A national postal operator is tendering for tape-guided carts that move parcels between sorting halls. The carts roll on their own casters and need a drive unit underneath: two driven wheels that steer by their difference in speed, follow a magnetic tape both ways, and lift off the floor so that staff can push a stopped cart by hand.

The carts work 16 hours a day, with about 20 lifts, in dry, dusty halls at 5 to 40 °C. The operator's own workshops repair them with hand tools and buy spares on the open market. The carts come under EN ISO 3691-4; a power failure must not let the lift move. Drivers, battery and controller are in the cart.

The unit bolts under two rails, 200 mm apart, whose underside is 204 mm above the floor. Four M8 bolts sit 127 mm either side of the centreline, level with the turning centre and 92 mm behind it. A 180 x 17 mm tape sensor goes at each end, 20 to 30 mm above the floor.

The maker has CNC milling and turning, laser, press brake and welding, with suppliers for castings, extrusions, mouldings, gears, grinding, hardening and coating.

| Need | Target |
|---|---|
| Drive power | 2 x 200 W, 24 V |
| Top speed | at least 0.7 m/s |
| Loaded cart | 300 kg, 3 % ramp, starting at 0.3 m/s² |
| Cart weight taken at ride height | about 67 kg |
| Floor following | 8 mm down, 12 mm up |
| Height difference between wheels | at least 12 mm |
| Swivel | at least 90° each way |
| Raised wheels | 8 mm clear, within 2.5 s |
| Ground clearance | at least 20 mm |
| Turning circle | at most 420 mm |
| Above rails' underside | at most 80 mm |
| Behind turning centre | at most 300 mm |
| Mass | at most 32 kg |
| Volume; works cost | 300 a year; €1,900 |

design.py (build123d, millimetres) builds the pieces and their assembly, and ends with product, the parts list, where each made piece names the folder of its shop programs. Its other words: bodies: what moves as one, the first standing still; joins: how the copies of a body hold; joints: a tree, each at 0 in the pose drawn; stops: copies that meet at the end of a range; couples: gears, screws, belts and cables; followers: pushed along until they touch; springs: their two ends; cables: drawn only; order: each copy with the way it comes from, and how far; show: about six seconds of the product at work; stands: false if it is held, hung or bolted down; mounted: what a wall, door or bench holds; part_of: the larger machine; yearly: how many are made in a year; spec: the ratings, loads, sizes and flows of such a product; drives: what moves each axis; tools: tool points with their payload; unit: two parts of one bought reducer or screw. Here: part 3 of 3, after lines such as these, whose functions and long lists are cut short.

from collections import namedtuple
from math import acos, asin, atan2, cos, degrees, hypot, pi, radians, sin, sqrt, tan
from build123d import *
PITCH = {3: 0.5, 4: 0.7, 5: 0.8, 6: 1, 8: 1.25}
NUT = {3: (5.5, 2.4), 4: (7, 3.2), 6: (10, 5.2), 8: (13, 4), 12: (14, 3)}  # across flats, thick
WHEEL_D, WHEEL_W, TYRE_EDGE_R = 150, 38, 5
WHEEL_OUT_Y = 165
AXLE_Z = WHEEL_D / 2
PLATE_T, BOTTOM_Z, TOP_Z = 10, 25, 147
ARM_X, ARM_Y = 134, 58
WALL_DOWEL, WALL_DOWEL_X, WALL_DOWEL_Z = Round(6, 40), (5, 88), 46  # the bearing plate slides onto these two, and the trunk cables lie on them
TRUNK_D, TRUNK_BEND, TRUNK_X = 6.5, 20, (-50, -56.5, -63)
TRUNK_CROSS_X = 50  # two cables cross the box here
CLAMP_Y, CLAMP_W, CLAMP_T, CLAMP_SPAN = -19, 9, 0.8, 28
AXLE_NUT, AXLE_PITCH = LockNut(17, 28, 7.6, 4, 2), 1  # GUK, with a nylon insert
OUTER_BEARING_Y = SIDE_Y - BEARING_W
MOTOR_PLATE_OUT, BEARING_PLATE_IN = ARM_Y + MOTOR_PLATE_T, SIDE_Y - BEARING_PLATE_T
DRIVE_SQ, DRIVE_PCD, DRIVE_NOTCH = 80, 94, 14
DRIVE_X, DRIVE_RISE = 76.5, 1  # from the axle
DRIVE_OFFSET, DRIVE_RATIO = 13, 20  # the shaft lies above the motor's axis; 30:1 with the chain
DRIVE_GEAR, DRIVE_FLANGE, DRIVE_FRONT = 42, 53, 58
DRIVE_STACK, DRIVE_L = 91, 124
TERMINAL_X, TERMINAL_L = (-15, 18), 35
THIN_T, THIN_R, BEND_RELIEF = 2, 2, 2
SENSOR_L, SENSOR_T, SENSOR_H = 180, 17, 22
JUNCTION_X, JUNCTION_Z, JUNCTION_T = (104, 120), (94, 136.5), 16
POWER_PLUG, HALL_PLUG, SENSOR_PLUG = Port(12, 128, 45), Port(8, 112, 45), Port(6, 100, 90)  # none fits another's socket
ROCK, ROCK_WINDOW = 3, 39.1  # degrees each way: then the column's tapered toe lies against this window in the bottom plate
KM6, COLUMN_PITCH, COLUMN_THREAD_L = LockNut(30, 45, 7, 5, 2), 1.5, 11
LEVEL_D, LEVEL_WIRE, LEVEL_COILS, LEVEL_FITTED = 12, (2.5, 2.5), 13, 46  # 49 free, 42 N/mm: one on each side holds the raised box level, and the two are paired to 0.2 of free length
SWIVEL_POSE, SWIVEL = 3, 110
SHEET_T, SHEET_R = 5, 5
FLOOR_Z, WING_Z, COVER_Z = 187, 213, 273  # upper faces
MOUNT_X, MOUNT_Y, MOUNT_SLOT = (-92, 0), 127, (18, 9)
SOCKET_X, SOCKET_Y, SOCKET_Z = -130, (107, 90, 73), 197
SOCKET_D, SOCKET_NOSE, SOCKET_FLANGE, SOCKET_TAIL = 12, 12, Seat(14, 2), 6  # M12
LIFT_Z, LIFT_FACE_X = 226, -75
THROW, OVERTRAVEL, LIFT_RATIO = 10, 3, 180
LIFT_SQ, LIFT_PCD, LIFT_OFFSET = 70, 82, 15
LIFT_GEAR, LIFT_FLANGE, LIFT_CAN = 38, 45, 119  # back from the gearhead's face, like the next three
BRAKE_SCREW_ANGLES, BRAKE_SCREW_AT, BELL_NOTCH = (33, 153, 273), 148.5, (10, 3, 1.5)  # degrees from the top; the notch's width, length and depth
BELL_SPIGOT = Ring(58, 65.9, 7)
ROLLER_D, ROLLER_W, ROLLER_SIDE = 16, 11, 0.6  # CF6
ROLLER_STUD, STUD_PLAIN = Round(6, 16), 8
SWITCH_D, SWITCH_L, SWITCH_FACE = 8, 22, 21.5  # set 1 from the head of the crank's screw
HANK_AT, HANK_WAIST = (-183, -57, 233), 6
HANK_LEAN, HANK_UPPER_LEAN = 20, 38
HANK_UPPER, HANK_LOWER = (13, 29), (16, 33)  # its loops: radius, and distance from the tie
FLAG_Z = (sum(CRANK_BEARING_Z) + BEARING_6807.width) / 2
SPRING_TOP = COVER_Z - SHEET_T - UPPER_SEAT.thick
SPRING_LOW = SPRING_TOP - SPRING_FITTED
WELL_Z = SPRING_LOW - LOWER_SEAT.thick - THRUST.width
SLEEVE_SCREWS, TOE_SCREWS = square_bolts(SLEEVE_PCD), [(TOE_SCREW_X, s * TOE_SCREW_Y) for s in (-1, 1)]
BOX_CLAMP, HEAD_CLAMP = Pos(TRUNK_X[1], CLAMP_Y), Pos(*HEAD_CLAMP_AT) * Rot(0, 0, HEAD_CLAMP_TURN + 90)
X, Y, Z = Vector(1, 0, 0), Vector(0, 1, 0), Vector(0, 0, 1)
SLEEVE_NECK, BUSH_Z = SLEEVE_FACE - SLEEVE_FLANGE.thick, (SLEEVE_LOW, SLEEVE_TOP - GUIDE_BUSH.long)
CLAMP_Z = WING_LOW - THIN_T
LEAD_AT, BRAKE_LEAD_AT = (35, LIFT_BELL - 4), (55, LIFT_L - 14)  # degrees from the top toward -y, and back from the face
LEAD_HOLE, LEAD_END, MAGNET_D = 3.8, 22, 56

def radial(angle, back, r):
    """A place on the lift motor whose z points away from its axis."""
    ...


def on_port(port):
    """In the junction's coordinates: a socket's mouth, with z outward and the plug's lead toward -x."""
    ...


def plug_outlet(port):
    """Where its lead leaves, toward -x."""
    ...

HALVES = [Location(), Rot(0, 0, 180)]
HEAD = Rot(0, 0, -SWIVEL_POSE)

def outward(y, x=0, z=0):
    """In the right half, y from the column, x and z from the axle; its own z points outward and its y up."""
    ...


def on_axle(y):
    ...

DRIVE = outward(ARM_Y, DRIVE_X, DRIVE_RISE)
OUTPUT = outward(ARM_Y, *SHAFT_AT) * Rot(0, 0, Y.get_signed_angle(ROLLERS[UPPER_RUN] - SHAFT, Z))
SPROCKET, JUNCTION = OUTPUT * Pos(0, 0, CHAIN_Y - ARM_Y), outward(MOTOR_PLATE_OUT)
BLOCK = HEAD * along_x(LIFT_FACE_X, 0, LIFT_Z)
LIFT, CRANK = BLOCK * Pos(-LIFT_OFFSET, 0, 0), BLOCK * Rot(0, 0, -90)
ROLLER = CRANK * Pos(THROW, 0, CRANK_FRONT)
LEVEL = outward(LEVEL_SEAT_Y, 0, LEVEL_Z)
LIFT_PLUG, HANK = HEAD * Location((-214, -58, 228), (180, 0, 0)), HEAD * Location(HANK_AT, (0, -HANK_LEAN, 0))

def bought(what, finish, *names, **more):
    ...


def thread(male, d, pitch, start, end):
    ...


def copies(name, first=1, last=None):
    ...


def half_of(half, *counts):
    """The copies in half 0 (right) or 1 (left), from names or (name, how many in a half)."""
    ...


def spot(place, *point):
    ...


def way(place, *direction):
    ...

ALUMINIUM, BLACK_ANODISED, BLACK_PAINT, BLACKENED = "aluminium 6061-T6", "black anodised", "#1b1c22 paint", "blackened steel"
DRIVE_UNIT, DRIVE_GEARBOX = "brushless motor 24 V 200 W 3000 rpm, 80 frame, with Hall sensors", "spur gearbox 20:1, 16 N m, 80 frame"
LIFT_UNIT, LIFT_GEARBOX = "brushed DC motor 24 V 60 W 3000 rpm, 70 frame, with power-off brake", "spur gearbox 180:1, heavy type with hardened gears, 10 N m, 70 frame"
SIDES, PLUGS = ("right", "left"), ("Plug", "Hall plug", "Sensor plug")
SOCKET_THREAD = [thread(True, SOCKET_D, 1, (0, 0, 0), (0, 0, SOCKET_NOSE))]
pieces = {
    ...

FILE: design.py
    **bought("ISO4762 M6x20", BLACKENED, "Wheel screw", "Cross screw", "Tension screw"), **bought("ISO4762 M6x65", BLACKENED, "Drive motor bolt"),
    **bought("ISO4762 M8x20", BLACKENED, "Cover screw"), **bought("ISO10642 M6x16", BLACKENED, "Block screw"),
    **bought("ISO7089 M6", "zinc steel", "Foot washer", "Wheel washer"), **bought("wide washer 8.4 x 20 x 1.5", "zinc steel", "Cover washer", material="steel", grams=3),
    **bought("ISO10511 M4", "zinc steel", "Sensor nut"), **bought("ISO4032 M6", "zinc steel", "Foot nut"), **bought("ISO4035 M8x1", "zinc steel", "Switch nut"),
    **bought("shim ring DIN 988 8 x 14 x 0.5", "steel", "Block shim", material="steel", grams=0.4),
    **bought("ISO2338 5x16", "steel", "Bottom dowel", "Cross dowel"), **bought("ISO2338 6x40", "steel", "Wall dowel"), **bought("DIN6799 12", BLACKENED, "Pivot clip"),
    **bought("sealed ball bearing 6204-2RS, 20 x 47 x 14", "steel", "Axle bearing outer", material="steel", grams=70),
    **bought("sealed ball bearing 6204-2RS, 20 x 47 x 14", "steel", "Axle bearing inner", material="steel", grams=36),
    **bought("sealed ball bearing 6805-2RS, 25 x 37 x 7", "steel", "Sprocket bearing outer", material="steel", grams=15),
    **bought("sealed ball bearing 6805-2RS, 25 x 37 x 7", "steel", "Sprocket bearing inner", material="steel", grams=7),
    **bought("sealed ball bearing 6807, 35 x 47 x 7", "steel", "Crank bearing outer", material="steel", grams=20),
    **bought("sealed ball bearing 6807, 35 x 47 x 7", "steel", "Crank bearing inner", material="steel", grams=10),
    **bought("thrust ball bearing F12-21M, 12 x 21 x 5", "steel", "Thrust bearing upper", "Thrust bearing lower", material="steel", grams=3),
    **bought("wrapped bush ISO 3547, steel with PTFE lining, 35 x 39 x 15", "steel", "Guide bush", material="steel", grams=26),
    **bought("flanged sintered bronze bush 16 E7 x 20 x 12, flange 24 x 2", "brass", "Pivot bush", material="bronze", grams=14),
    **bought("polyurethane buffer pad 40 x 12 x 5, 90 Shore A", "black rubber", "Stop buffer", material="rubber", grams=3),
    **bought("self-locking slotted nut GUK M17 x 1", "zinc steel", "Axle nut", material="steel", grams=19, threads=[thread(False, AXLE_NUT.thread, AXLE_PITCH, (0, 0, 0), (0, 0, AXLE_NUT.thick))]),
    **bought("slotted lock nut KM6, M30 x 1.5", BLACKENED, "Collar nut", material="steel", grams=43, threads=[thread(False, KM6.thread, COLUMN_PITCH, (0, 0, 0), (0, 0, KM6.thick))]),
    **bought("parallel key DIN 6885 A 6 x 6 x 18", "steel", "Axle key", material="steel", grams=5), **bought("parallel key DIN 6885 A 5 x 5 x 25", "steel", "Drive key", material="steel", grams=5),
    **bought("parallel key DIN 6885 A 4 x 4 x 25", "steel", "Crank key", material="steel", grams=3),
    **bought("die spring ISO 10243 red, 20 x 10, free length 127, 34.1 N/mm", "#c01828 paint", "Spring", material="spring steel", grams=120),
    **bought("compression spring, wire 2.5, outside 12, 13 coils, free length 49, 42 N/mm", "steel", "Levelling spring", material="spring steel", grams=15),
    **bought("roller chain 06B-1, 34 links, riveted endless", "steel", "Chain", material="steel", grams=130),
    # Both sprockets come from the chain's supplier with their hubs turned, bored and keyed to these sizes.
    **bought("sprocket 06B-1, 21 teeth, hardened, bore 20 with keyway", BLACKENED, "Wheel sprocket", material="steel", grams=170),
    **bought("sprocket 06B-1, 14 teeth, hardened, two hubs 25 k5, bore 15 with keyway", BLACKENED, "Motor sprocket", material="steel", grams=120),
    **bought("cam follower CF6, needle roller 16 x 11", "steel", "Roller", material="steel", grams=11),
    **bought("cam follower CF6, needle roller 16 x 11", "steel", "Roller stud", material="steel", grams=8, threads=[thread(True, ROLLER_STUD.d, PITCH[6], (0, 0, -STUD_PLAIN), (0, 0, -ROLLER_STUD.long))]),
    **bought(DRIVE_GEARBOX, "#4a4e58 paint", "Drive gearhead", material="aluminium", grams=750), **bought(DRIVE_GEARBOX, "steel", "Drive shaft", material="steel", grams=210),
    **bought(DRIVE_GEARBOX, "steel", "Drive pinion", material="steel", grams=5), **bought(LIFT_GEARBOX, "steel", "Lift pinion", material="steel", grams=24),
    **bought(DRIVE_UNIT, "aluminium", "Drive front shield", material="aluminium", grams=190), **bought(DRIVE_UNIT, "aluminium", "Drive rear shield", material="aluminium", grams=340),
    **bought(DRIVE_UNIT, "#3c404c paint", "Drive stator", material="steel", grams=880), **bought(DRIVE_UNIT, "copper", "Drive winding", material="copper", grams=260),
    **bought(DRIVE_UNIT, "steel", "Drive rotor", material="steel", grams=390), **bought(DRIVE_UNIT, "#1c6b34 plastic", "Hall board", material="FR4", grams=9),
    **bought(DRIVE_UNIT, "#25262b plastic", "Terminal cover", material="PA6", grams=7),
    **bought(DRIVE_UNIT, "steel", "Rotor bearing outer", material="steel", grams=16), **bought(DRIVE_UNIT, "steel", "Rotor bearing inner", material="steel", grams=6),
    **bought(LIFT_GEARBOX, "#7c808c paint", "Lift gearhead", material="aluminium", grams=560), **bought(LIFT_GEARBOX, "steel", "Lift shaft", material="steel", grams=95),
    **bought(LIFT_UNIT, "aluminium", "Lift motor flange", material="aluminium", grams=80),
    **bought(LIFT_UNIT, "aluminium", "Lift end bell", material="aluminium", grams=140,
             threads=[thread(False, 3, PITCH[3], *(radial(a, BRAKE_SCREW_AT, d / 2).position for d in (BELL_SPIGOT.outside, BELL_SPIGOT.bore))) for a in BRAKE_SCREW_ANGLES]),
    **bought(LIFT_UNIT, "#5b606e paint", "Lift motor can", material="steel", grams=690), **bought(LIFT_UNIT, "#5b606e paint", "Lift brake", material="steel", grams=450),
    **bought(LIFT_UNIT, "steel", "Lift armature", material="steel", grams=720), **bought(LIFT_UNIT, "black plastic", "Brush", material="bakelite", grams=4),
    **bought(LIFT_UNIT, "black rubber", "Lead grommet", material="rubber", grams=1),
    **bought(LIFT_UNIT, "steel", "Armature bearing outer", material="steel", grams=9), **bought(LIFT_UNIT, "steel", "Armature bearing inner", material="steel", grams=3),
    **bought("inductive proximity sensor M8 x 1, range 1.5, 24 V PNP", "steel", "Lift switch", material="brass", grams=8, threads=[thread(True, SWITCH_D, 1, (0, 0, 0), (0, 0, SWITCH_L))]),
    **bought("magnetic tape guide sensor 180 x 17, 24 V, CANopen", "#202428 plastic", "Tape sensor", material="aluminium", grams=210),
    **bought("moulded junction with three keyed sockets: power, Hall sensors, tape sensor", "black plastic", "Junction", material="PA6", grams=20),
    **bought("angled keyed power plug, 3 x 16 A", "black plastic", "Plug", material="PA6", grams=5), **bought("angled keyed plug, 5 poles, 3 A", "black plastic", "Hall plug", material="PA6", grams=2),
    **bought("angled keyed plug, 4 poles, 2 A", "black plastic", "Sensor plug", material="PA6", grams=1), **bought("keyed plug, 9 poles, 8.5 A", "white plastic", "Lift plug", material="PA6", grams=3),
    **bought("saddle clamp for three 6.5 mm cables, 6 high inside", "zinc steel", "Cable clamp", material="steel", grams=3),
    **bought("cable tie 3.6 x 150", "white plastic", "Cable tie", material="PA6", grams=0.4),
    **bought("panel socket M12, power-coded, 3 x 16 A, crimp contacts", "zinc steel", "Socket", material="brass", grams=10, threads=SOCKET_THREAD),
    **bought("panel socket M12, A-coded, 12 poles, screened, crimp contacts", "zinc steel", "Signal socket", material="brass", grams=10, threads=SOCKET_THREAD),

    **bought("panel nut M12 x 1", "zinc steel", "Socket nut", material="brass", grams=1.4, threads=[thread(False, SOCKET_D, 1, (0, 0, 0), (0, 0, NUT[SOCKET_D][1]))]),
}

DRIVE_OPEN_CASE = ["Drive stator", "Drive winding", "Drive rear shield", "Hall board", "Terminal cover"]
DRIVE_CASE = ["Drive front shield", *DRIVE_OPEN_CASE, ("Rotor bearing outer", 2)]
DRIVE_SPINDLE = ["Drive rotor", ("Rotor bearing inner", 2)]
LIFT_CASE = ["Lift motor flange-1", "Lift motor can-1", "Lift end bell-1", *copies("Armature bearing outer", 1, 2), *copies("Brush", 1, 2), "Lead grommet-1"]
LIFT_SPINDLE = ["Lift armature-1", *copies("Armature bearing inner", 1, 2)]

bodies = {
    "head": ["Mounting plate-1"],
    "column": ["Column-1", "Collar-1", "Collar nut-1", "Pivot pin-1", *copies("Pivot clip", 1, 2), "Thrust bearing lower-1"],
    "spring seat": ["Lower spring seat-1", "Thrust bearing upper-1"],
    "box": ["Top plate-1", "Cable guide-1", "Cable clamp-1", "Bottom plate-1", "Front cross plate-1", "Rear cross plate-1", *(copy for h in (0, 1) for copy in half_of(
        h, "Pivot bush", "Stop buffer", "Clamp screw", ("Top screw", 6), ("Bottom screw", 6), "Bottom dowel", "Motor plate", ("Cross screw", 4), ("Cross dowel", 2), ("Wall dowel", 2),
        "Bearing plate", "Side plate", ("Bearing plate screw", 3), ("Side screw", 6), ("Axle bearing outer", 2), ("Sprocket bearing outer", 2), "Chain", "Tension shoe", "Tension screw",
        "Drive gearhead", *DRIVE_CASE, ("Drive motor bolt", 4), "Junction", ("Junction screw", 2), *PLUGS, "Chain guard", ("Guard screw", 2),
        "Sensor post", ("Post screw", 2), "Sensor bracket", ("Bracket screw", 3), "Tape sensor", ("Sensor screw", 2), ("Sensor nut", 2)))],
    "crank": ["Crank-1", "Crank key-1", "Crank screw-1", *copies("Crank bearing inner", 1, 2), "Lift shaft-1", "Roller stud-1"],
    "roller": ["Roller-1"],
    "lift rotor": [*LIFT_SPINDLE, "Lift pinion-1"],
    **{f"{side} wheel": half_of(h, "Axle", ("Axle bearing inner", 2), "Axle key", "Wheel sprocket", "Axle nut", "Wheel core", "Tyre", ("Wheel washer", 6), ("Wheel screw", 6))
       for h, side in enumerate(SIDES)},
    **{f"{side} sprocket": half_of(h, "Motor sprocket", ("Sprocket bearing inner", 2), "Drive key", "Drive shaft") for h, side in enumerate(SIDES)},
    **{f"{side} rotor": half_of(h, *DRIVE_SPINDLE, "Drive pinion") for h, side in enumerate(SIDES)},
}

AHEAD, ACROSS, ABOVE, BELOW = way(HEAD, 1, 0, 0), way(HEAD, 0, 1, 0), [0, 0, 1], [0, 0, -1]
STROKE = 2 * THROW


def hinge(name, on, at, axis, **more):
    return {"name": name, "type": "hinge", "on": on, "moves": name, "at": at, "axis": axis, **more}


joints = [
    {**hinge("crank", "head", spot(BLOCK, 0, 0, FLAG_Z), AHEAD, range=[0, 180]), "name": "lift"},
    hinge("lift rotor", "head", spot(LIFT, 0, 0, -LIFT_FLANGE), AHEAD),
    hinge("roller", "crank", spot(ROLLER, 0, 0, ROLLER_W / 2), AHEAD),
    {"name": "column", "type": "turn-slide", "on": "head", "moves": "column", "at": [0, 0, SLEEVE_NECK], "axis": ABOVE,
     "range": {"slide": [0, STROKE + OVERTRAVEL], "turn": [-SWIVEL - SWIVEL_POSE, SWIVEL - SWIVEL_POSE]}, "holds_by": "load"},  # the floor sets both, through the wheels
    hinge("spring seat", "column", [0, 0, WELL_Z], ABOVE),
    {**hinge("box", "column", [0, 0, AXLE_Z], [1, 0, 0], range=[-ROCK, ROCK], holds_by="load"), "name": "rock"},
    *(hinge(f"{side} {name}", "box", spot(half * place, 0, 0, 0), [0, 1, 0]) for side, half in zip(SIDES, HALVES)
      for name, place in (("wheel", outward(OUTER_BEARING_Y)), ("sprocket", OUTPUT), ("rotor", DRIVE * Pos(0, 0, -DRIVE_FLANGE)))),
]


def put(what, direction=None, travel=40, **more):
    return {"put": [what] if isinstance(what, str) else what, **({"from": list(direction), "travel": travel} if direction else {}), **more}


def back(direction):
    return [-v for v in direction]


def group(name, steps, direction, travel):
    """Built aside, then put in as one."""
    return [{"group": name, "steps": steps}, put("@" + name, direction, travel)]


def rings(name, k):
    return [f"{name} bearing outer-{k}", f"{name} bearing inner-{k}"]


def wall_steps(h):
    """One motor plate with its junction."""
    out, mine = way(HALVES[h], 0, -1, 0), lambda *counts: half_of(h, *counts)
    return [put(mine(("Cross dowel", 2)), out), put(mine("Levelling spring"), out), *group(f"{SIDES[h]} wall", [put(mine("Motor plate")), put(mine(("Wall dowel", 2)), out)], out, 40),
            put(mine(("Cross screw", 4)), out), put(mine("Junction"), out), put(mine(("Junction screw", 2)), out)]


def axle_steps(h):
    """One side's whole chain drive is built on the bench and slides onto the dowels; it comes out the same way once its wheel and thirteen screws are off."""
    out, inward, mine = way(HALVES[h], 0, -1, 0), way(HALVES[h], 0, 1, 0), lambda *counts: half_of(h, *counts)
    return [
        *group(f"{SIDES[h]} axle", [
            put(mine("Bearing plate")), put(rings("Axle", 2 * h + 2), out), put(mine("Side plate"), out), put(mine(("Bearing plate screw", 3)), out), put(mine("Axle"), out, 80),
            put(mine("Axle key"), way(HALVES[h] * on_axle(0), 0, 1, 0), 6),
            *group(f"{SIDES[h]} chain on its sprockets", [  # the endless chain is laid over both loose sprockets
                put(mine("Motor sprocket")), put(rings("Sprocket", 2 * h + 1), inward), put(rings("Sprocket", 2 * h + 2), out),
                put(mine("Wheel sprocket"), inward), put(mine("Chain"), in_place="wound")], inward, 60),
            put(rings("Axle", 2 * h + 1), inward), put(mine("Axle nut"), inward)], out, 80),
        *group(f"{SIDES[h]} tensioner", [put(mine("Tension shoe")), put(mine("Tension screw"), BELOW)], BELOW, 40),
    ]


def motor_steps(h):
    """One gear motor comes in at the box's open end, and its shaft plugs into the sprocket."""
    out, inward, mine = way(HALVES[h], 0, -1, 0), way(HALVES[h], 0, 1, 0), lambda *counts: half_of(h, *counts)
    name = f"{SIDES[h]} gear motor"
    return [
        {"group": name, "steps": [
            # The motor's maker presses the pinion onto the bare rotor, whose tail stands on the anvil, and only then closes the motor.
            put([*mine(*DRIVE_OPEN_CASE), *rings("Rotor", 2 * h + 2)]),
            *group(f"{SIDES[h]} rotor with pinion", [put(mine("Drive rotor")), put(mine("Drive pinion"), out), put(rings("Rotor", 2 * h + 1), out)], out, 80),
            put(mine("Drive front shield"), out), put(mine("Drive gearhead", "Drive shaft"), out), put(mine("Drive key"), way(HALVES[h] * OUTPUT, 0, 1, 0))]},
        put("@" + name, path=[way(HALVES[h], 0, 39, 0), way(HALVES[h], 120, 0, 0)]), put(mine(("Drive motor bolt", 4)), inward, 70),
    ]


def end_steps(h):
    """The chain guard, post, bracket and tape sensor at one end."""
    ahead, mine = way(HALVES[h], 1, 0, 0), lambda *counts: half_of(h, *counts)
    return [
        put(mine("Chain guard"), ahead), put(mine(("Guard screw", 2)), ahead), put(mine("Sensor post"), ahead), put(mine(("Post screw", 2)), BELOW),
        *group(f"{SIDES[h]} sensor", [put(mine("Sensor bracket")), put(mine("Tape sensor"), BELOW, 60), put(mine(("Sensor screw", 2)), back(ahead)), put(mine(("Sensor nut", 2)), ahead)], ahead, 60),
        put(mine(("Bracket screw", 3)), ABOVE), put(mine(*PLUGS), ahead),
    ]


def wheel_steps(h):
    out = way(HALVES[h], 0, -1, 0)
    return [*group(f"{SIDES[h]} tyre on core", [put(half_of(h, "Wheel core")), put(half_of(h, "Tyre"), in_place="poured")], out, 50),
            put(half_of(h, ("Wheel washer", 6)), out), put(half_of(h, ("Wheel screw", 6)), out)]


order = [
    put("Column-1"), put("Pivot pin-1", [1, 0, 0], 70),
    *group("front cheek", [put("Front cross plate-1"), put("Pivot bush-1", [-1, 0, 0]), put(copies("Stop buffer", 1, 2), [-1, 0, 0])], [1, 0, 0], 40),
    *group("rear cheek", [put("Rear cross plate-1"), put("Pivot bush-2", [1, 0, 0])], [-1, 0, 0], 40),
    put(copies("Pivot clip", 1, 2), ABOVE),
    *wall_steps(0), *wall_steps(1), *axle_steps(0), *axle_steps(1),
    # The chain drives are still loose on their dowels, so the side plates give way to both plates; the side screws then draw them home.
    *group("bottom", [put("Bottom plate-1"), put(copies("Bottom dowel", 1, 2), ABOVE)], BELOW, 40), put("Top plate-1", ABOVE, 120),
    put(half_of(0, ("Side screw", 6)), [0, -1, 0]), put(half_of(1, ("Side screw", 6)), [0, 1, 0]), put(copies("Bottom screw", 1, 12), BELOW), put(copies("Top screw", 1, 12), ABOVE),
    put(["Cable guide-1", "Cable clamp-1"], ABOVE), put(copies("Clamp screw", 1, 2), ABOVE),
    *motor_steps(0), *motor_steps(1), *end_steps(0), *end_steps(1),
    *group("head", [
        put("Mounting plate-1"),
        *group("guide", [put("Guide sleeve-1"), put("Guide bush-1", BELOW), put("Guide bush-2", ABOVE)], BELOW, 40), put(copies("Sleeve screw", 1, len(SLEEVE_SCREWS)), ABOVE),
        *group("lift drive", [
            put("Lift block-1"),
            # The pinion is pressed on before the brake is fitted, while the armature's tail can stand on the anvil.
            *group("lift motor", [put([*LIFT_CASE, *LIFT_SPINDLE]), put("Lift pinion-1", AHEAD), put(["Lift brake-1", "Lead grommet-2"], back(AHEAD)),
                                  *(put(f"Brake cover screw-{k}", way(LIFT * radial(a, 0, 0), 0, 0, 1)) for k, a in enumerate(BRAKE_SCREW_ANGLES, 1)),
                                  put(["Lift gearhead-1", "Lift shaft-1"], AHEAD), put("Crank key-1", ACROSS),
                                  *group("crank on its bearings", [put("Crank-1"), put(rings("Crank", 1), back(AHEAD)), put(rings("Crank", 2), AHEAD)], AHEAD, 40),
                                  put("Crank screw-1", ACROSS)], back(AHEAD), 50),
            put(copies("Lift motor bolt", 1, 4), back(AHEAD), 70),
            put("Lift switch-1", ACROSS), put("Lift switch-2", back(ACROSS)), put("Switch nut-1", ACROSS), put("Switch nut-2", back(ACROSS))], ABOVE, 60),
        put(copies("Block screw", 1, 2), BELOW), put(copies("Toe screw", 1, 2), ABOVE), put(["Roller stud-1", "Roller-1"], AHEAD)], ABOVE, 140),
    put("Collar-1", ABOVE, 60), put("Collar nut-1", ABOVE),
    put(["Thrust bearing lower-1", "Thrust bearing upper-1"], ABOVE, 130), put("Lower spring seat-1", ABOVE, 130), put("Spring-1", ABOVE, 130), put("Upper spring seat-1", ABOVE),
    put(copies("Block shim", 1, 2), ABOVE),
    # The foot screws' nuts draw the cover down the spring's 10 of preload, and have 15 of thread to run. To open it: lower the lift, let the box hang, and undo those nuts last.
    *group("hood", [put("Cover-1"), put(copies("Tie loop", 1, 2), ABOVE)], ABOVE, 70),
    put([*copies("Foot washer", 1, 4), *copies("Cover washer", 1, 2)], ABOVE), put(copies("Foot screw", 1, 4), ABOVE),
    *group("sockets", [put("Socket bracket-1"), put([*copies("Socket", 1, 2), "Signal socket-1"], AHEAD, 20), put(copies("Socket nut", 1, 3), back(AHEAD)),
                       put("Cable clamp-2", BELOW), put(copies("Clamp bolt", 1, 2), ABOVE), put(copies("Clamp nut", 1, 2), BELOW)], BELOW, 20),
    put(copies("Foot nut", 1, 4), BELOW, 20), put(copies("Cover screw", 1, 2), ABOVE),
    put("Lift plug-1", back(ACROSS)), put("Cable tie-1", in_place="tied"),
    *wheel_steps(0), *wheel_steps(1),
]


def run(body, place, *stations):
    """Stations of a cable, each a point and a heading in the coordinates of that place."""
    return [[body, spot(place, *point), way(place, *Vector(heading).normalized())] for point, heading in stations]


def cable(d, finish, *runs):
    return {"d": d, "finish": finish, "through": [station for part in runs for station in part]}


def into(port, half):
    return run("box", half * JUNCTION * on_port(port), (plug_outlet(port), X))


def box_cables(half):
    """The motor's eight leads gather in a sleeve, from which the Hall leads branch off; these two and the sensor's cable plug into the junction."""
    front, level, gather, onward = TERMINAL_L - DRIVE_L + ARM_Y, AXLE_Z + DRIVE_RISE + DRIVE_SQ / 2, Vector(117, -37, 125), (4, -4, -1)
    leads = [(2.2, "#1f5fa8", -8.5, 4.5, -2, -0.8), (2.2, "#2e8f5a", -6, 6, -1, 1.4), (2.2, "#e3d23c", -3.5, 4.5, 0.2, -0.6), (1.2, "#17171a", 3, 4, 0.8, -2.3),
             (1.2, "#8a4a22", 4.5, 5.5, 1, 1.3), (1.2, "#b8242a", 6, 4, 2, -1.3), (1.2, "#e8e8e0", 7.5, 5.5, 2.2, 1.3), (1.2, "#56c29a", 9, 4, 2.6, 0)]
    branch = ((130, -103, 70), Z)
    return [
        *(cable(d, colour + " plastic", run("box", half, ((DRIVE_X + x, -front + 6, level + z), (0, -1, 0)), ((DRIVE_X + x, -front - 4, level + z), (0, -1, 0)),
                                            ((93 + 0.7 * x, -9 + 0.4 * x, 127 + up), (3, -4, 0)), (gather + Vector(0.7 * side, 0.7 * side, up), onward)))
          for d, colour, x, z, side, up in leads),
        cable(7, "black rubber", run("box", half, (gather, onward), ((134, -55, 96), -Z), ((133, -55, 70), -Z), ((130, -79, 45), -Y), branch, ((129, -102, 95), (0, 1, 8))), into(POWER_PLUG, half)),
        cable(3.5, "black rubber", run("box", half, branch, ((128, -95, 92), (0, 1, 3))), into(HALL_PLUG, half)),
        cable(4, "#2b2b33 rubber", run("box", half, ((151, -72, BOTTOM_Z + SENSOR_H), Z), ((140, -76, 68), (-5, -2, 4))), into(SENSOR_PLUG, half)),
    ]


def on_motor(x, y, z, heading):
    """A station of the hank's upper loop, which lies round the lift motor."""
    beside, above = -LIFT_OFFSET - HANK_AT[1], HANK_AT[2] - LIFT_Z
    r, p, h = hypot(beside, above), *(v.rotate(Axis.Y, -HANK_UPPER_LEAN) for v in (Vector(x, 0, z), heading))
    return run("head", LIFT * radial(degrees(atan2(beside, above) - p.Z / r), LIFT_FACE_X - HANK_AT[0] - p.X, r - y), ((0, 0, 0), (h.Z, -h.X, 0)))[0]


def coil(y, grow=0, lower=HANK_LOWER):
    """One turn of the hank that is tied beside the lift motor, from its top."""
    (r1, up), (r2, down) = HANK_UPPER, lower
    side = [(HANK_WAIST + grow, 0), (r2 + grow, -down)]
    hanging = run("head", HANK, *(((x, y, z), -Z) for x, z in side), ((0, y, -down - r2 - grow), -X), *(((-x, y, z), Z) for x, z in reversed(side)))
    return [on_motor(0, y, up + r1 + grow, X), on_motor(r1 + grow, y, up, -Z), *hanging, on_motor(-r1 - grow, y, up, Z)]


def lead_from(at, inside, beside=0):
    """Out through a grommet of the lift motor, from that radius."""
    return run("head", LIFT * radial(*at, 0), ((beside, 0, inside), Z), ((beside, 0, LIFT_SQ / 2 + 1.5), Z))


def into_plug(x, y):
    return run("head", LIFT_PLUG, ((x, -y, 0), Z))


# The trunk cables run above the chain: two lie on the wall dowels, and one on top of these.
TRUNK_LOW = AXLE_Z + WALL_DOWEL_Z + (WALL_DOWEL.d + TRUNK_D) / 2
TRUNK_MID = MOTOR_PLATE_OUT + JUNCTION_T / 2
NEAR_LANE, UPPER_LANE, FAR_LANE = (TRUNK_MID - TRUNK_D / 2, TRUNK_LOW), (TRUNK_MID, TRUNK_LOW + TRUNK_D * cos(radians(30))), (TRUNK_MID + TRUNK_D / 2, TRUNK_LOW)
TRUNK_CLEAR = 131  # above the rear motor's terminal cover
# The middle cable's loop: point, heading, and the degrees by which the three have rolled from lying flat
TRUNK_LOOP = [((-17, 64, 155), (10, 7, 3), 25), ((8, 106, 172), (0, 9, 5), 60), ((-17, 133, 193), (-9, 0, 3), 30), ((-55, 121, 202), (-9, -5, 1), 0)]
SWITCH_X, SWITCH_END = LIFT_FACE_X + FLAG_Z, SWITCH_FACE + SWITCH_L


def from_junction(half, lane):
    return run("box", HALVES[half], ((JUNCTION_X[0], -lane[0], lane[1]), -X))


def crossing(lane, x, onward):
    """From the left junction across the box, through the right motor plate's notch, and on ahead (1) or back (-1) in the upper lane."""
    (y, z), (top_y, top_z) = lane, UPPER_LANE
    return [*from_junction(1, lane), *run("box", Location(), ((x - TRUNK_BEND, y, z), X), ((x, y - TRUNK_BEND, z), -Y), ((x, TRUNK_BEND - top_y, z + TRUNK_D), -Y),
                                          ((x + onward * TRUNK_BEND, -top_y, top_z), X * onward))]


def trunk(k, lane, start):
    """Back along its lane, up through the recess and the box's clamp, round the rail, and in a rolling loop to the head's clamp, behind which its cores go to their socket.
    The loop is the slack for swivel and lift. At ride height it bends to 33 at the least in the power cables, and to 30 in the signal cable."""
    x, (y, z), high, aside = TRUNK_X[k], lane, TOP_Z + TRUNK_D / 2, TRUNK_X[k] - TRUNK_X[1]
    low, clamp_y, under = max(z, TRUNK_CLEAR), CLAMP_Y - CLAMP_W / 2, CLAMP_Z - TRUNK_D / 2
    ahead, rise = clamp_y + y - TRUNK_BEND, high - low
    loop = [(Vector(p) + Vector(heading).cross(Z).normalized().rotate(Axis((0, 0, 0), heading), roll) * aside, heading) for p, heading, roll in TRUNK_LOOP]
    jacket = cable(TRUNK_D, "black rubber", start,
                   run("box", Location(), ((x + TRUNK_BEND, -y, z), -X), ((x, TRUNK_BEND - y, low), Y), ((x, clamp_y - ahead / 2, high - rise / 2), (0, ahead**2 - rise**2, 2 * ahead * rise)),
                       ((x, clamp_y, high), Y), ((x, 0, high), Y), (Vector(x, 0, high).rotate(Axis.Z, -45), (1, 1, 0))),
                   run("box", HEAD, loop[0]), run("head", HEAD, *loop[1:]), run("head", HEAD * HEAD_CLAMP, *(((aside, s * CLAMP_W / 2, under), Y) for s in (-1, 1))))
    cores = [cable(2.2, "black rubber", run("head", HEAD * HEAD_CLAMP, ((aside + side, CLAMP_W / 2, under + up), Y)),
                   run("head", HEAD, ((SOCKET_X + THIN_T + SOCKET_TAIL, SOCKET_Y[k] + side, SOCKET_Z + up), -X))) for side, up in ((-1.1, -0.6), (1.1, -0.6), (0, 1.3))]
    return [jacket, *cores]


# Supply: one rail, 24 V from the cart's battery, 50 A peak. Drivers, fuses, controller and stop relay are in the cart.
# Stop button or loss of power: the stop relay drops, cuts all three drivers, and by its normally closed contacts shorts each wheel motor's phases through 0.5 ohm resistors,
# which brakes the cart through the gears; the lift's brake shuts.
# Each wheel motor (11 A; its driver allows 22 A for 2 s; fuse 15 A slow): brushless driver, socket, its own power cable, junction, plug, sleeve.
# Power cables: TPE drag-chain cable, 3 x 1.5 mm2, for bends of 5 diameters in motion.
# Hall sensors (5 V from the drivers, 30 mA): two supply cores and six signal cores of it, junction, Hall plug, sleeve.
# Tape sensors (24 V, 0.1 A each, fuse 1 A): two supply cores and the CAN pair, junction, sensor plug, sensor cable.
# Lift motor (2 A; its H-bridge allows 3 A, which is 15 N m; fuse 5 A): lift plug, black lead of 2 x 0.5 mm2.
# Its brake (24 V, 0.3 A, shut without power, fuse 1 A): brake output, lift plug, orange leads.
cables = [
    *box_cables(HALVES[0]), *box_cables(HALVES[1]),
    *trunk(0, NEAR_LANE, from_junction(0, NEAR_LANE)), *trunk(1, UPPER_LANE, crossing(NEAR_LANE, TRUNK_CROSS_X, -1)), *trunk(2, FAR_LANE, from_junction(0, FAR_LANE)),
    cable(TRUNK_D, "black rubber", crossing(FAR_LANE, TRUNK_CROSS_X + TRUNK_D, 1), run("box", Location(), ((JUNCTION_X[0], -UPPER_LANE[0], UPPER_LANE[1]), X))),
    cable(3.5, "black rubber", lead_from(LEAD_AT, LEAD_END), run("head", LIFT * radial(47, 130, 49), ((0, 0, 0), (-2, -3, 0))),
          coil(-0.8)[2:], coil(3.2)[:-1], run("head", HEAD, ((-202, -57, 240), -X)), into_plug(0, 0)),
    *(cable(1.6, "#f08a4a plastic", lead_from(BRAKE_LEAD_AT, MAGNET_D / 2, s), run("head", HEAD, ((-234, -53, 253 - s), (1, 0, 0.2))), coil(-4, s, (8, 22))[:-1],
            run("head", HEAD, ((-201, -62, 241 - s), -X)), into_plug(s, -3.5)) for s in (-1, 1)),
    *(cable(1.6, "black rubber", run("head", HEAD, ((SWITCH_X, s * SWITCH_END, LIFT_Z), Y * s), *over, ((-90, -56, 238 + 2 * s), (-1, 0, -0.8)), ((-102 - s, -52.5, 215), -Z),
                                     ((-102 - s, -52.5, 196), -Z), ((-102 - s, -45.5, 189), Y), ((-130, -15 + s, 189), -X), ((-170, -15 + s, 189), -X), ((-198 - 2 * s, -34, 194), (-0.3, -1, 0.6)),
                                     ((-200 - s, -52.5, 222), Z), ((-207, -54, 235 - s), -X)), into_plug(s, 3.5))
      for s, over in ((-1, [((-71, -55, 232), (-1, 0, 1))]),
                      (1, [((-72, 54, 236), (-1, 0, 2)), ((-79, 35, 264), -Y), ((-79, -45, 264), -Y), ((-80, -55, 254), (-0.3, 0, -1))]))),
]

HALF_TRACK = WHEEL_OUT_Y - WHEEL_W / 2


def driven(ahead, swivel):
    """Seen from the cart: the wheels have run so far, and their difference has turned the box."""
    both_wheels, difference = degrees(ahead / AXLE_Z), swivel * HALF_TRACK / AXLE_Z
    return {"right wheel": both_wheels + difference, "left wheel": both_wheels - difference, "column.turn": swivel}


product = {
    "name": "Differential AGV drive unit with lift, 400 W",
    "yearly": 300,
    "part_of": "tape-guided cart",
    "stands": False,
    "mounted": ["Mounting plate-1"],
    "pieces": pieces,
    "bodies": bodies,
    "joins": [
        *([bush, "Guide sleeve-1", "press"] for bush in copies("Guide bush", 1, 2)), ["Pivot bush-1", "Front cross plate-1", "press"], ["Pivot bush-2", "Rear cross plate-1", "press"],
        *([ring, "Crank-1", "press"] for ring in copies("Crank bearing inner", 1, 2)),
        *([ring, f"Motor sprocket-{h + 1}", "press"] for h in (0, 1) for ring in half_of(h, ("Sprocket bearing inner", 2))),
        *([loop, "Cover-1", "weld"] for loop in copies("Tie loop", 1, 2)), *([dowel, "Bottom plate-1", "press"] for dowel in copies("Bottom dowel", 1, 2)),
        *([dowel, f"Motor plate-{h + 1}", "press"] for h in (0, 1) for dowel in half_of(h, ("Wall dowel", 2))),
        *([pad, "Front cross plate-1", "glue"] for pad in copies("Stop buffer", 1, 2)), ["Cable guide-1", "Top plate-1", "glue"],
        *([dowel, wall, "press"] for dowel, wall in zip(copies("Cross dowel", 1, 4), ["Front cross plate-1", "Rear cross plate-1", "Rear cross plate-1", "Front cross plate-1"])),
        ["Lift pinion-1", "Lift armature-1", "press"], *([f"Drive pinion-{k}", f"Drive rotor-{k}", "press"] for k in (1, 2)),
        *([f"Tyre-{k}", f"Wheel core-{k}", "overmould"] for k in (1, 2)),
        *([plug, f"Junction-{h + 1}", "press"] for h in (0, 1) for plug in half_of(h, *PLUGS)),  # pushed in and latched
    ],
    "joints": joints,
    "stops": [
        {"joint": "column.slide", "at": 0, "between": ["Collar-1", "Roller-1"]},
        {"joint": "column.slide", "at": STROKE + OVERTRAVEL, "between": ["Column-1", "Upper spring seat-1"]},
        *({"joint": "column.turn", "at": s * SWIVEL - SWIVEL_POSE, "between": [pad, "Guide sleeve-1"]} for s, pad in zip((-1, 1), copies("Stop buffer", 1, 2))),
        *({"joint": "rock", "at": s * ROCK, "between": ["Bottom plate-1", "Column-1"]} for s in (-1, 1)),
    ],
    "couples": [
        {"follows": "lift rotor", "drive": "lift", "ratio": LIFT_RATIO, "between": ["Lift pinion-1", "Lift shaft-1"], "unit": True},
        *({"follows": f"{side} sprocket", "drive": f"{side} wheel", "between": half_of(h, "Motor sprocket", "Wheel sprocket"), "belt": f"Chain-{h + 1}"} for h, side in enumerate(SIDES)),
        *({"follows": f"{side} rotor", "drive": f"{side} sprocket", "ratio": -DRIVE_RATIO, "between": half_of(h, "Drive pinion", "Drive shaft"), "unit": True} for h, side in enumerate(SIDES)),
    ],
    "followers": [{"joint": "column.slide", "between": ["Collar-1", "Roller-1"], "toward": -1}],
    "springs": [
        {"copy": "Spring-1", "from": ["head", [0, 0, SPRING_TOP]], "to": ["spring seat", [0, 0, SPRING_LOW]]},
        *({"copy": f"Levelling spring-{h + 1}", "from": ["column", spot(half * LEVEL, 0, 0, 0)], "to": ["box", spot(half * LEVEL, 0, 0, LEVEL_FITTED)]} for h, half in enumerate(HALVES)),
    ],
    "drives": [
        *({"joint": f"{side} wheel", "by": half_of(h, "Drive stator", "Drive rotor"), "rated": 15, "peak": 30, "speed": 600} for h, side in enumerate(SIDES)),
        {"joint": "lift", "by": ["Lift motor can-1", "Lift armature-1"], "rated": 10, "peak": 15, "speed": 100, "brake": True},
    ],
    "cables": cables,
    "order": order,
    "tools": [{"on": "Mounting plate-1", "at": spot(HEAD, sum(MOUNT_X) / 2, 0, WING_Z), "payload_kg": 67}],  # the cart's weight that the spring takes at ride height
    "show": [
        {"move": driven(400, 0), "seconds": 1},
        {"move": driven(400, 70), "seconds": 1.8},
        {"move": driven(400, -70), "seconds": 3.6},
        {"move": driven(400, 0), "seconds": 1.8},
        {"move": {"lift": 180}, "seconds": 1.8, "steady": True},
        {"move": {"lift": 0}, "seconds": 1.8, "steady": True},
    ],
    "spec": {
        "grams": 28000,  # an estimate
        "volts": 24, "watts": 400,
        "work": [{"drive": "lift", "by": "motor", "out": "column.slide", "travel": STROKE, "newtons": 950, "rated": 10000}],
        "loads": [*({"on": f"Tyre-{h + 1}", "newtons": 430, "way": ABOVE, "at": spot(half, 0, -HALF_TRACK, 0)} for h, half in enumerate(HALVES)),
                  {"on": "Column-1", "newtons": 800, "way": [1, 0, 0], "at": [0, 0, 0]},  # the peak pull of both wheels, at the floor
                  {"on": "Cover-1", "newtons": 1140, "way": ABOVE, "at": [0, 0, COVER_Z - SHEET_T]},  # the spring, with the column on its upper stop
                  *({"joint": f"{side} wheel", "newton_metres": 30} for side in SIDES), {"joint": "lift", "newton_metres": 15}],
    },
}
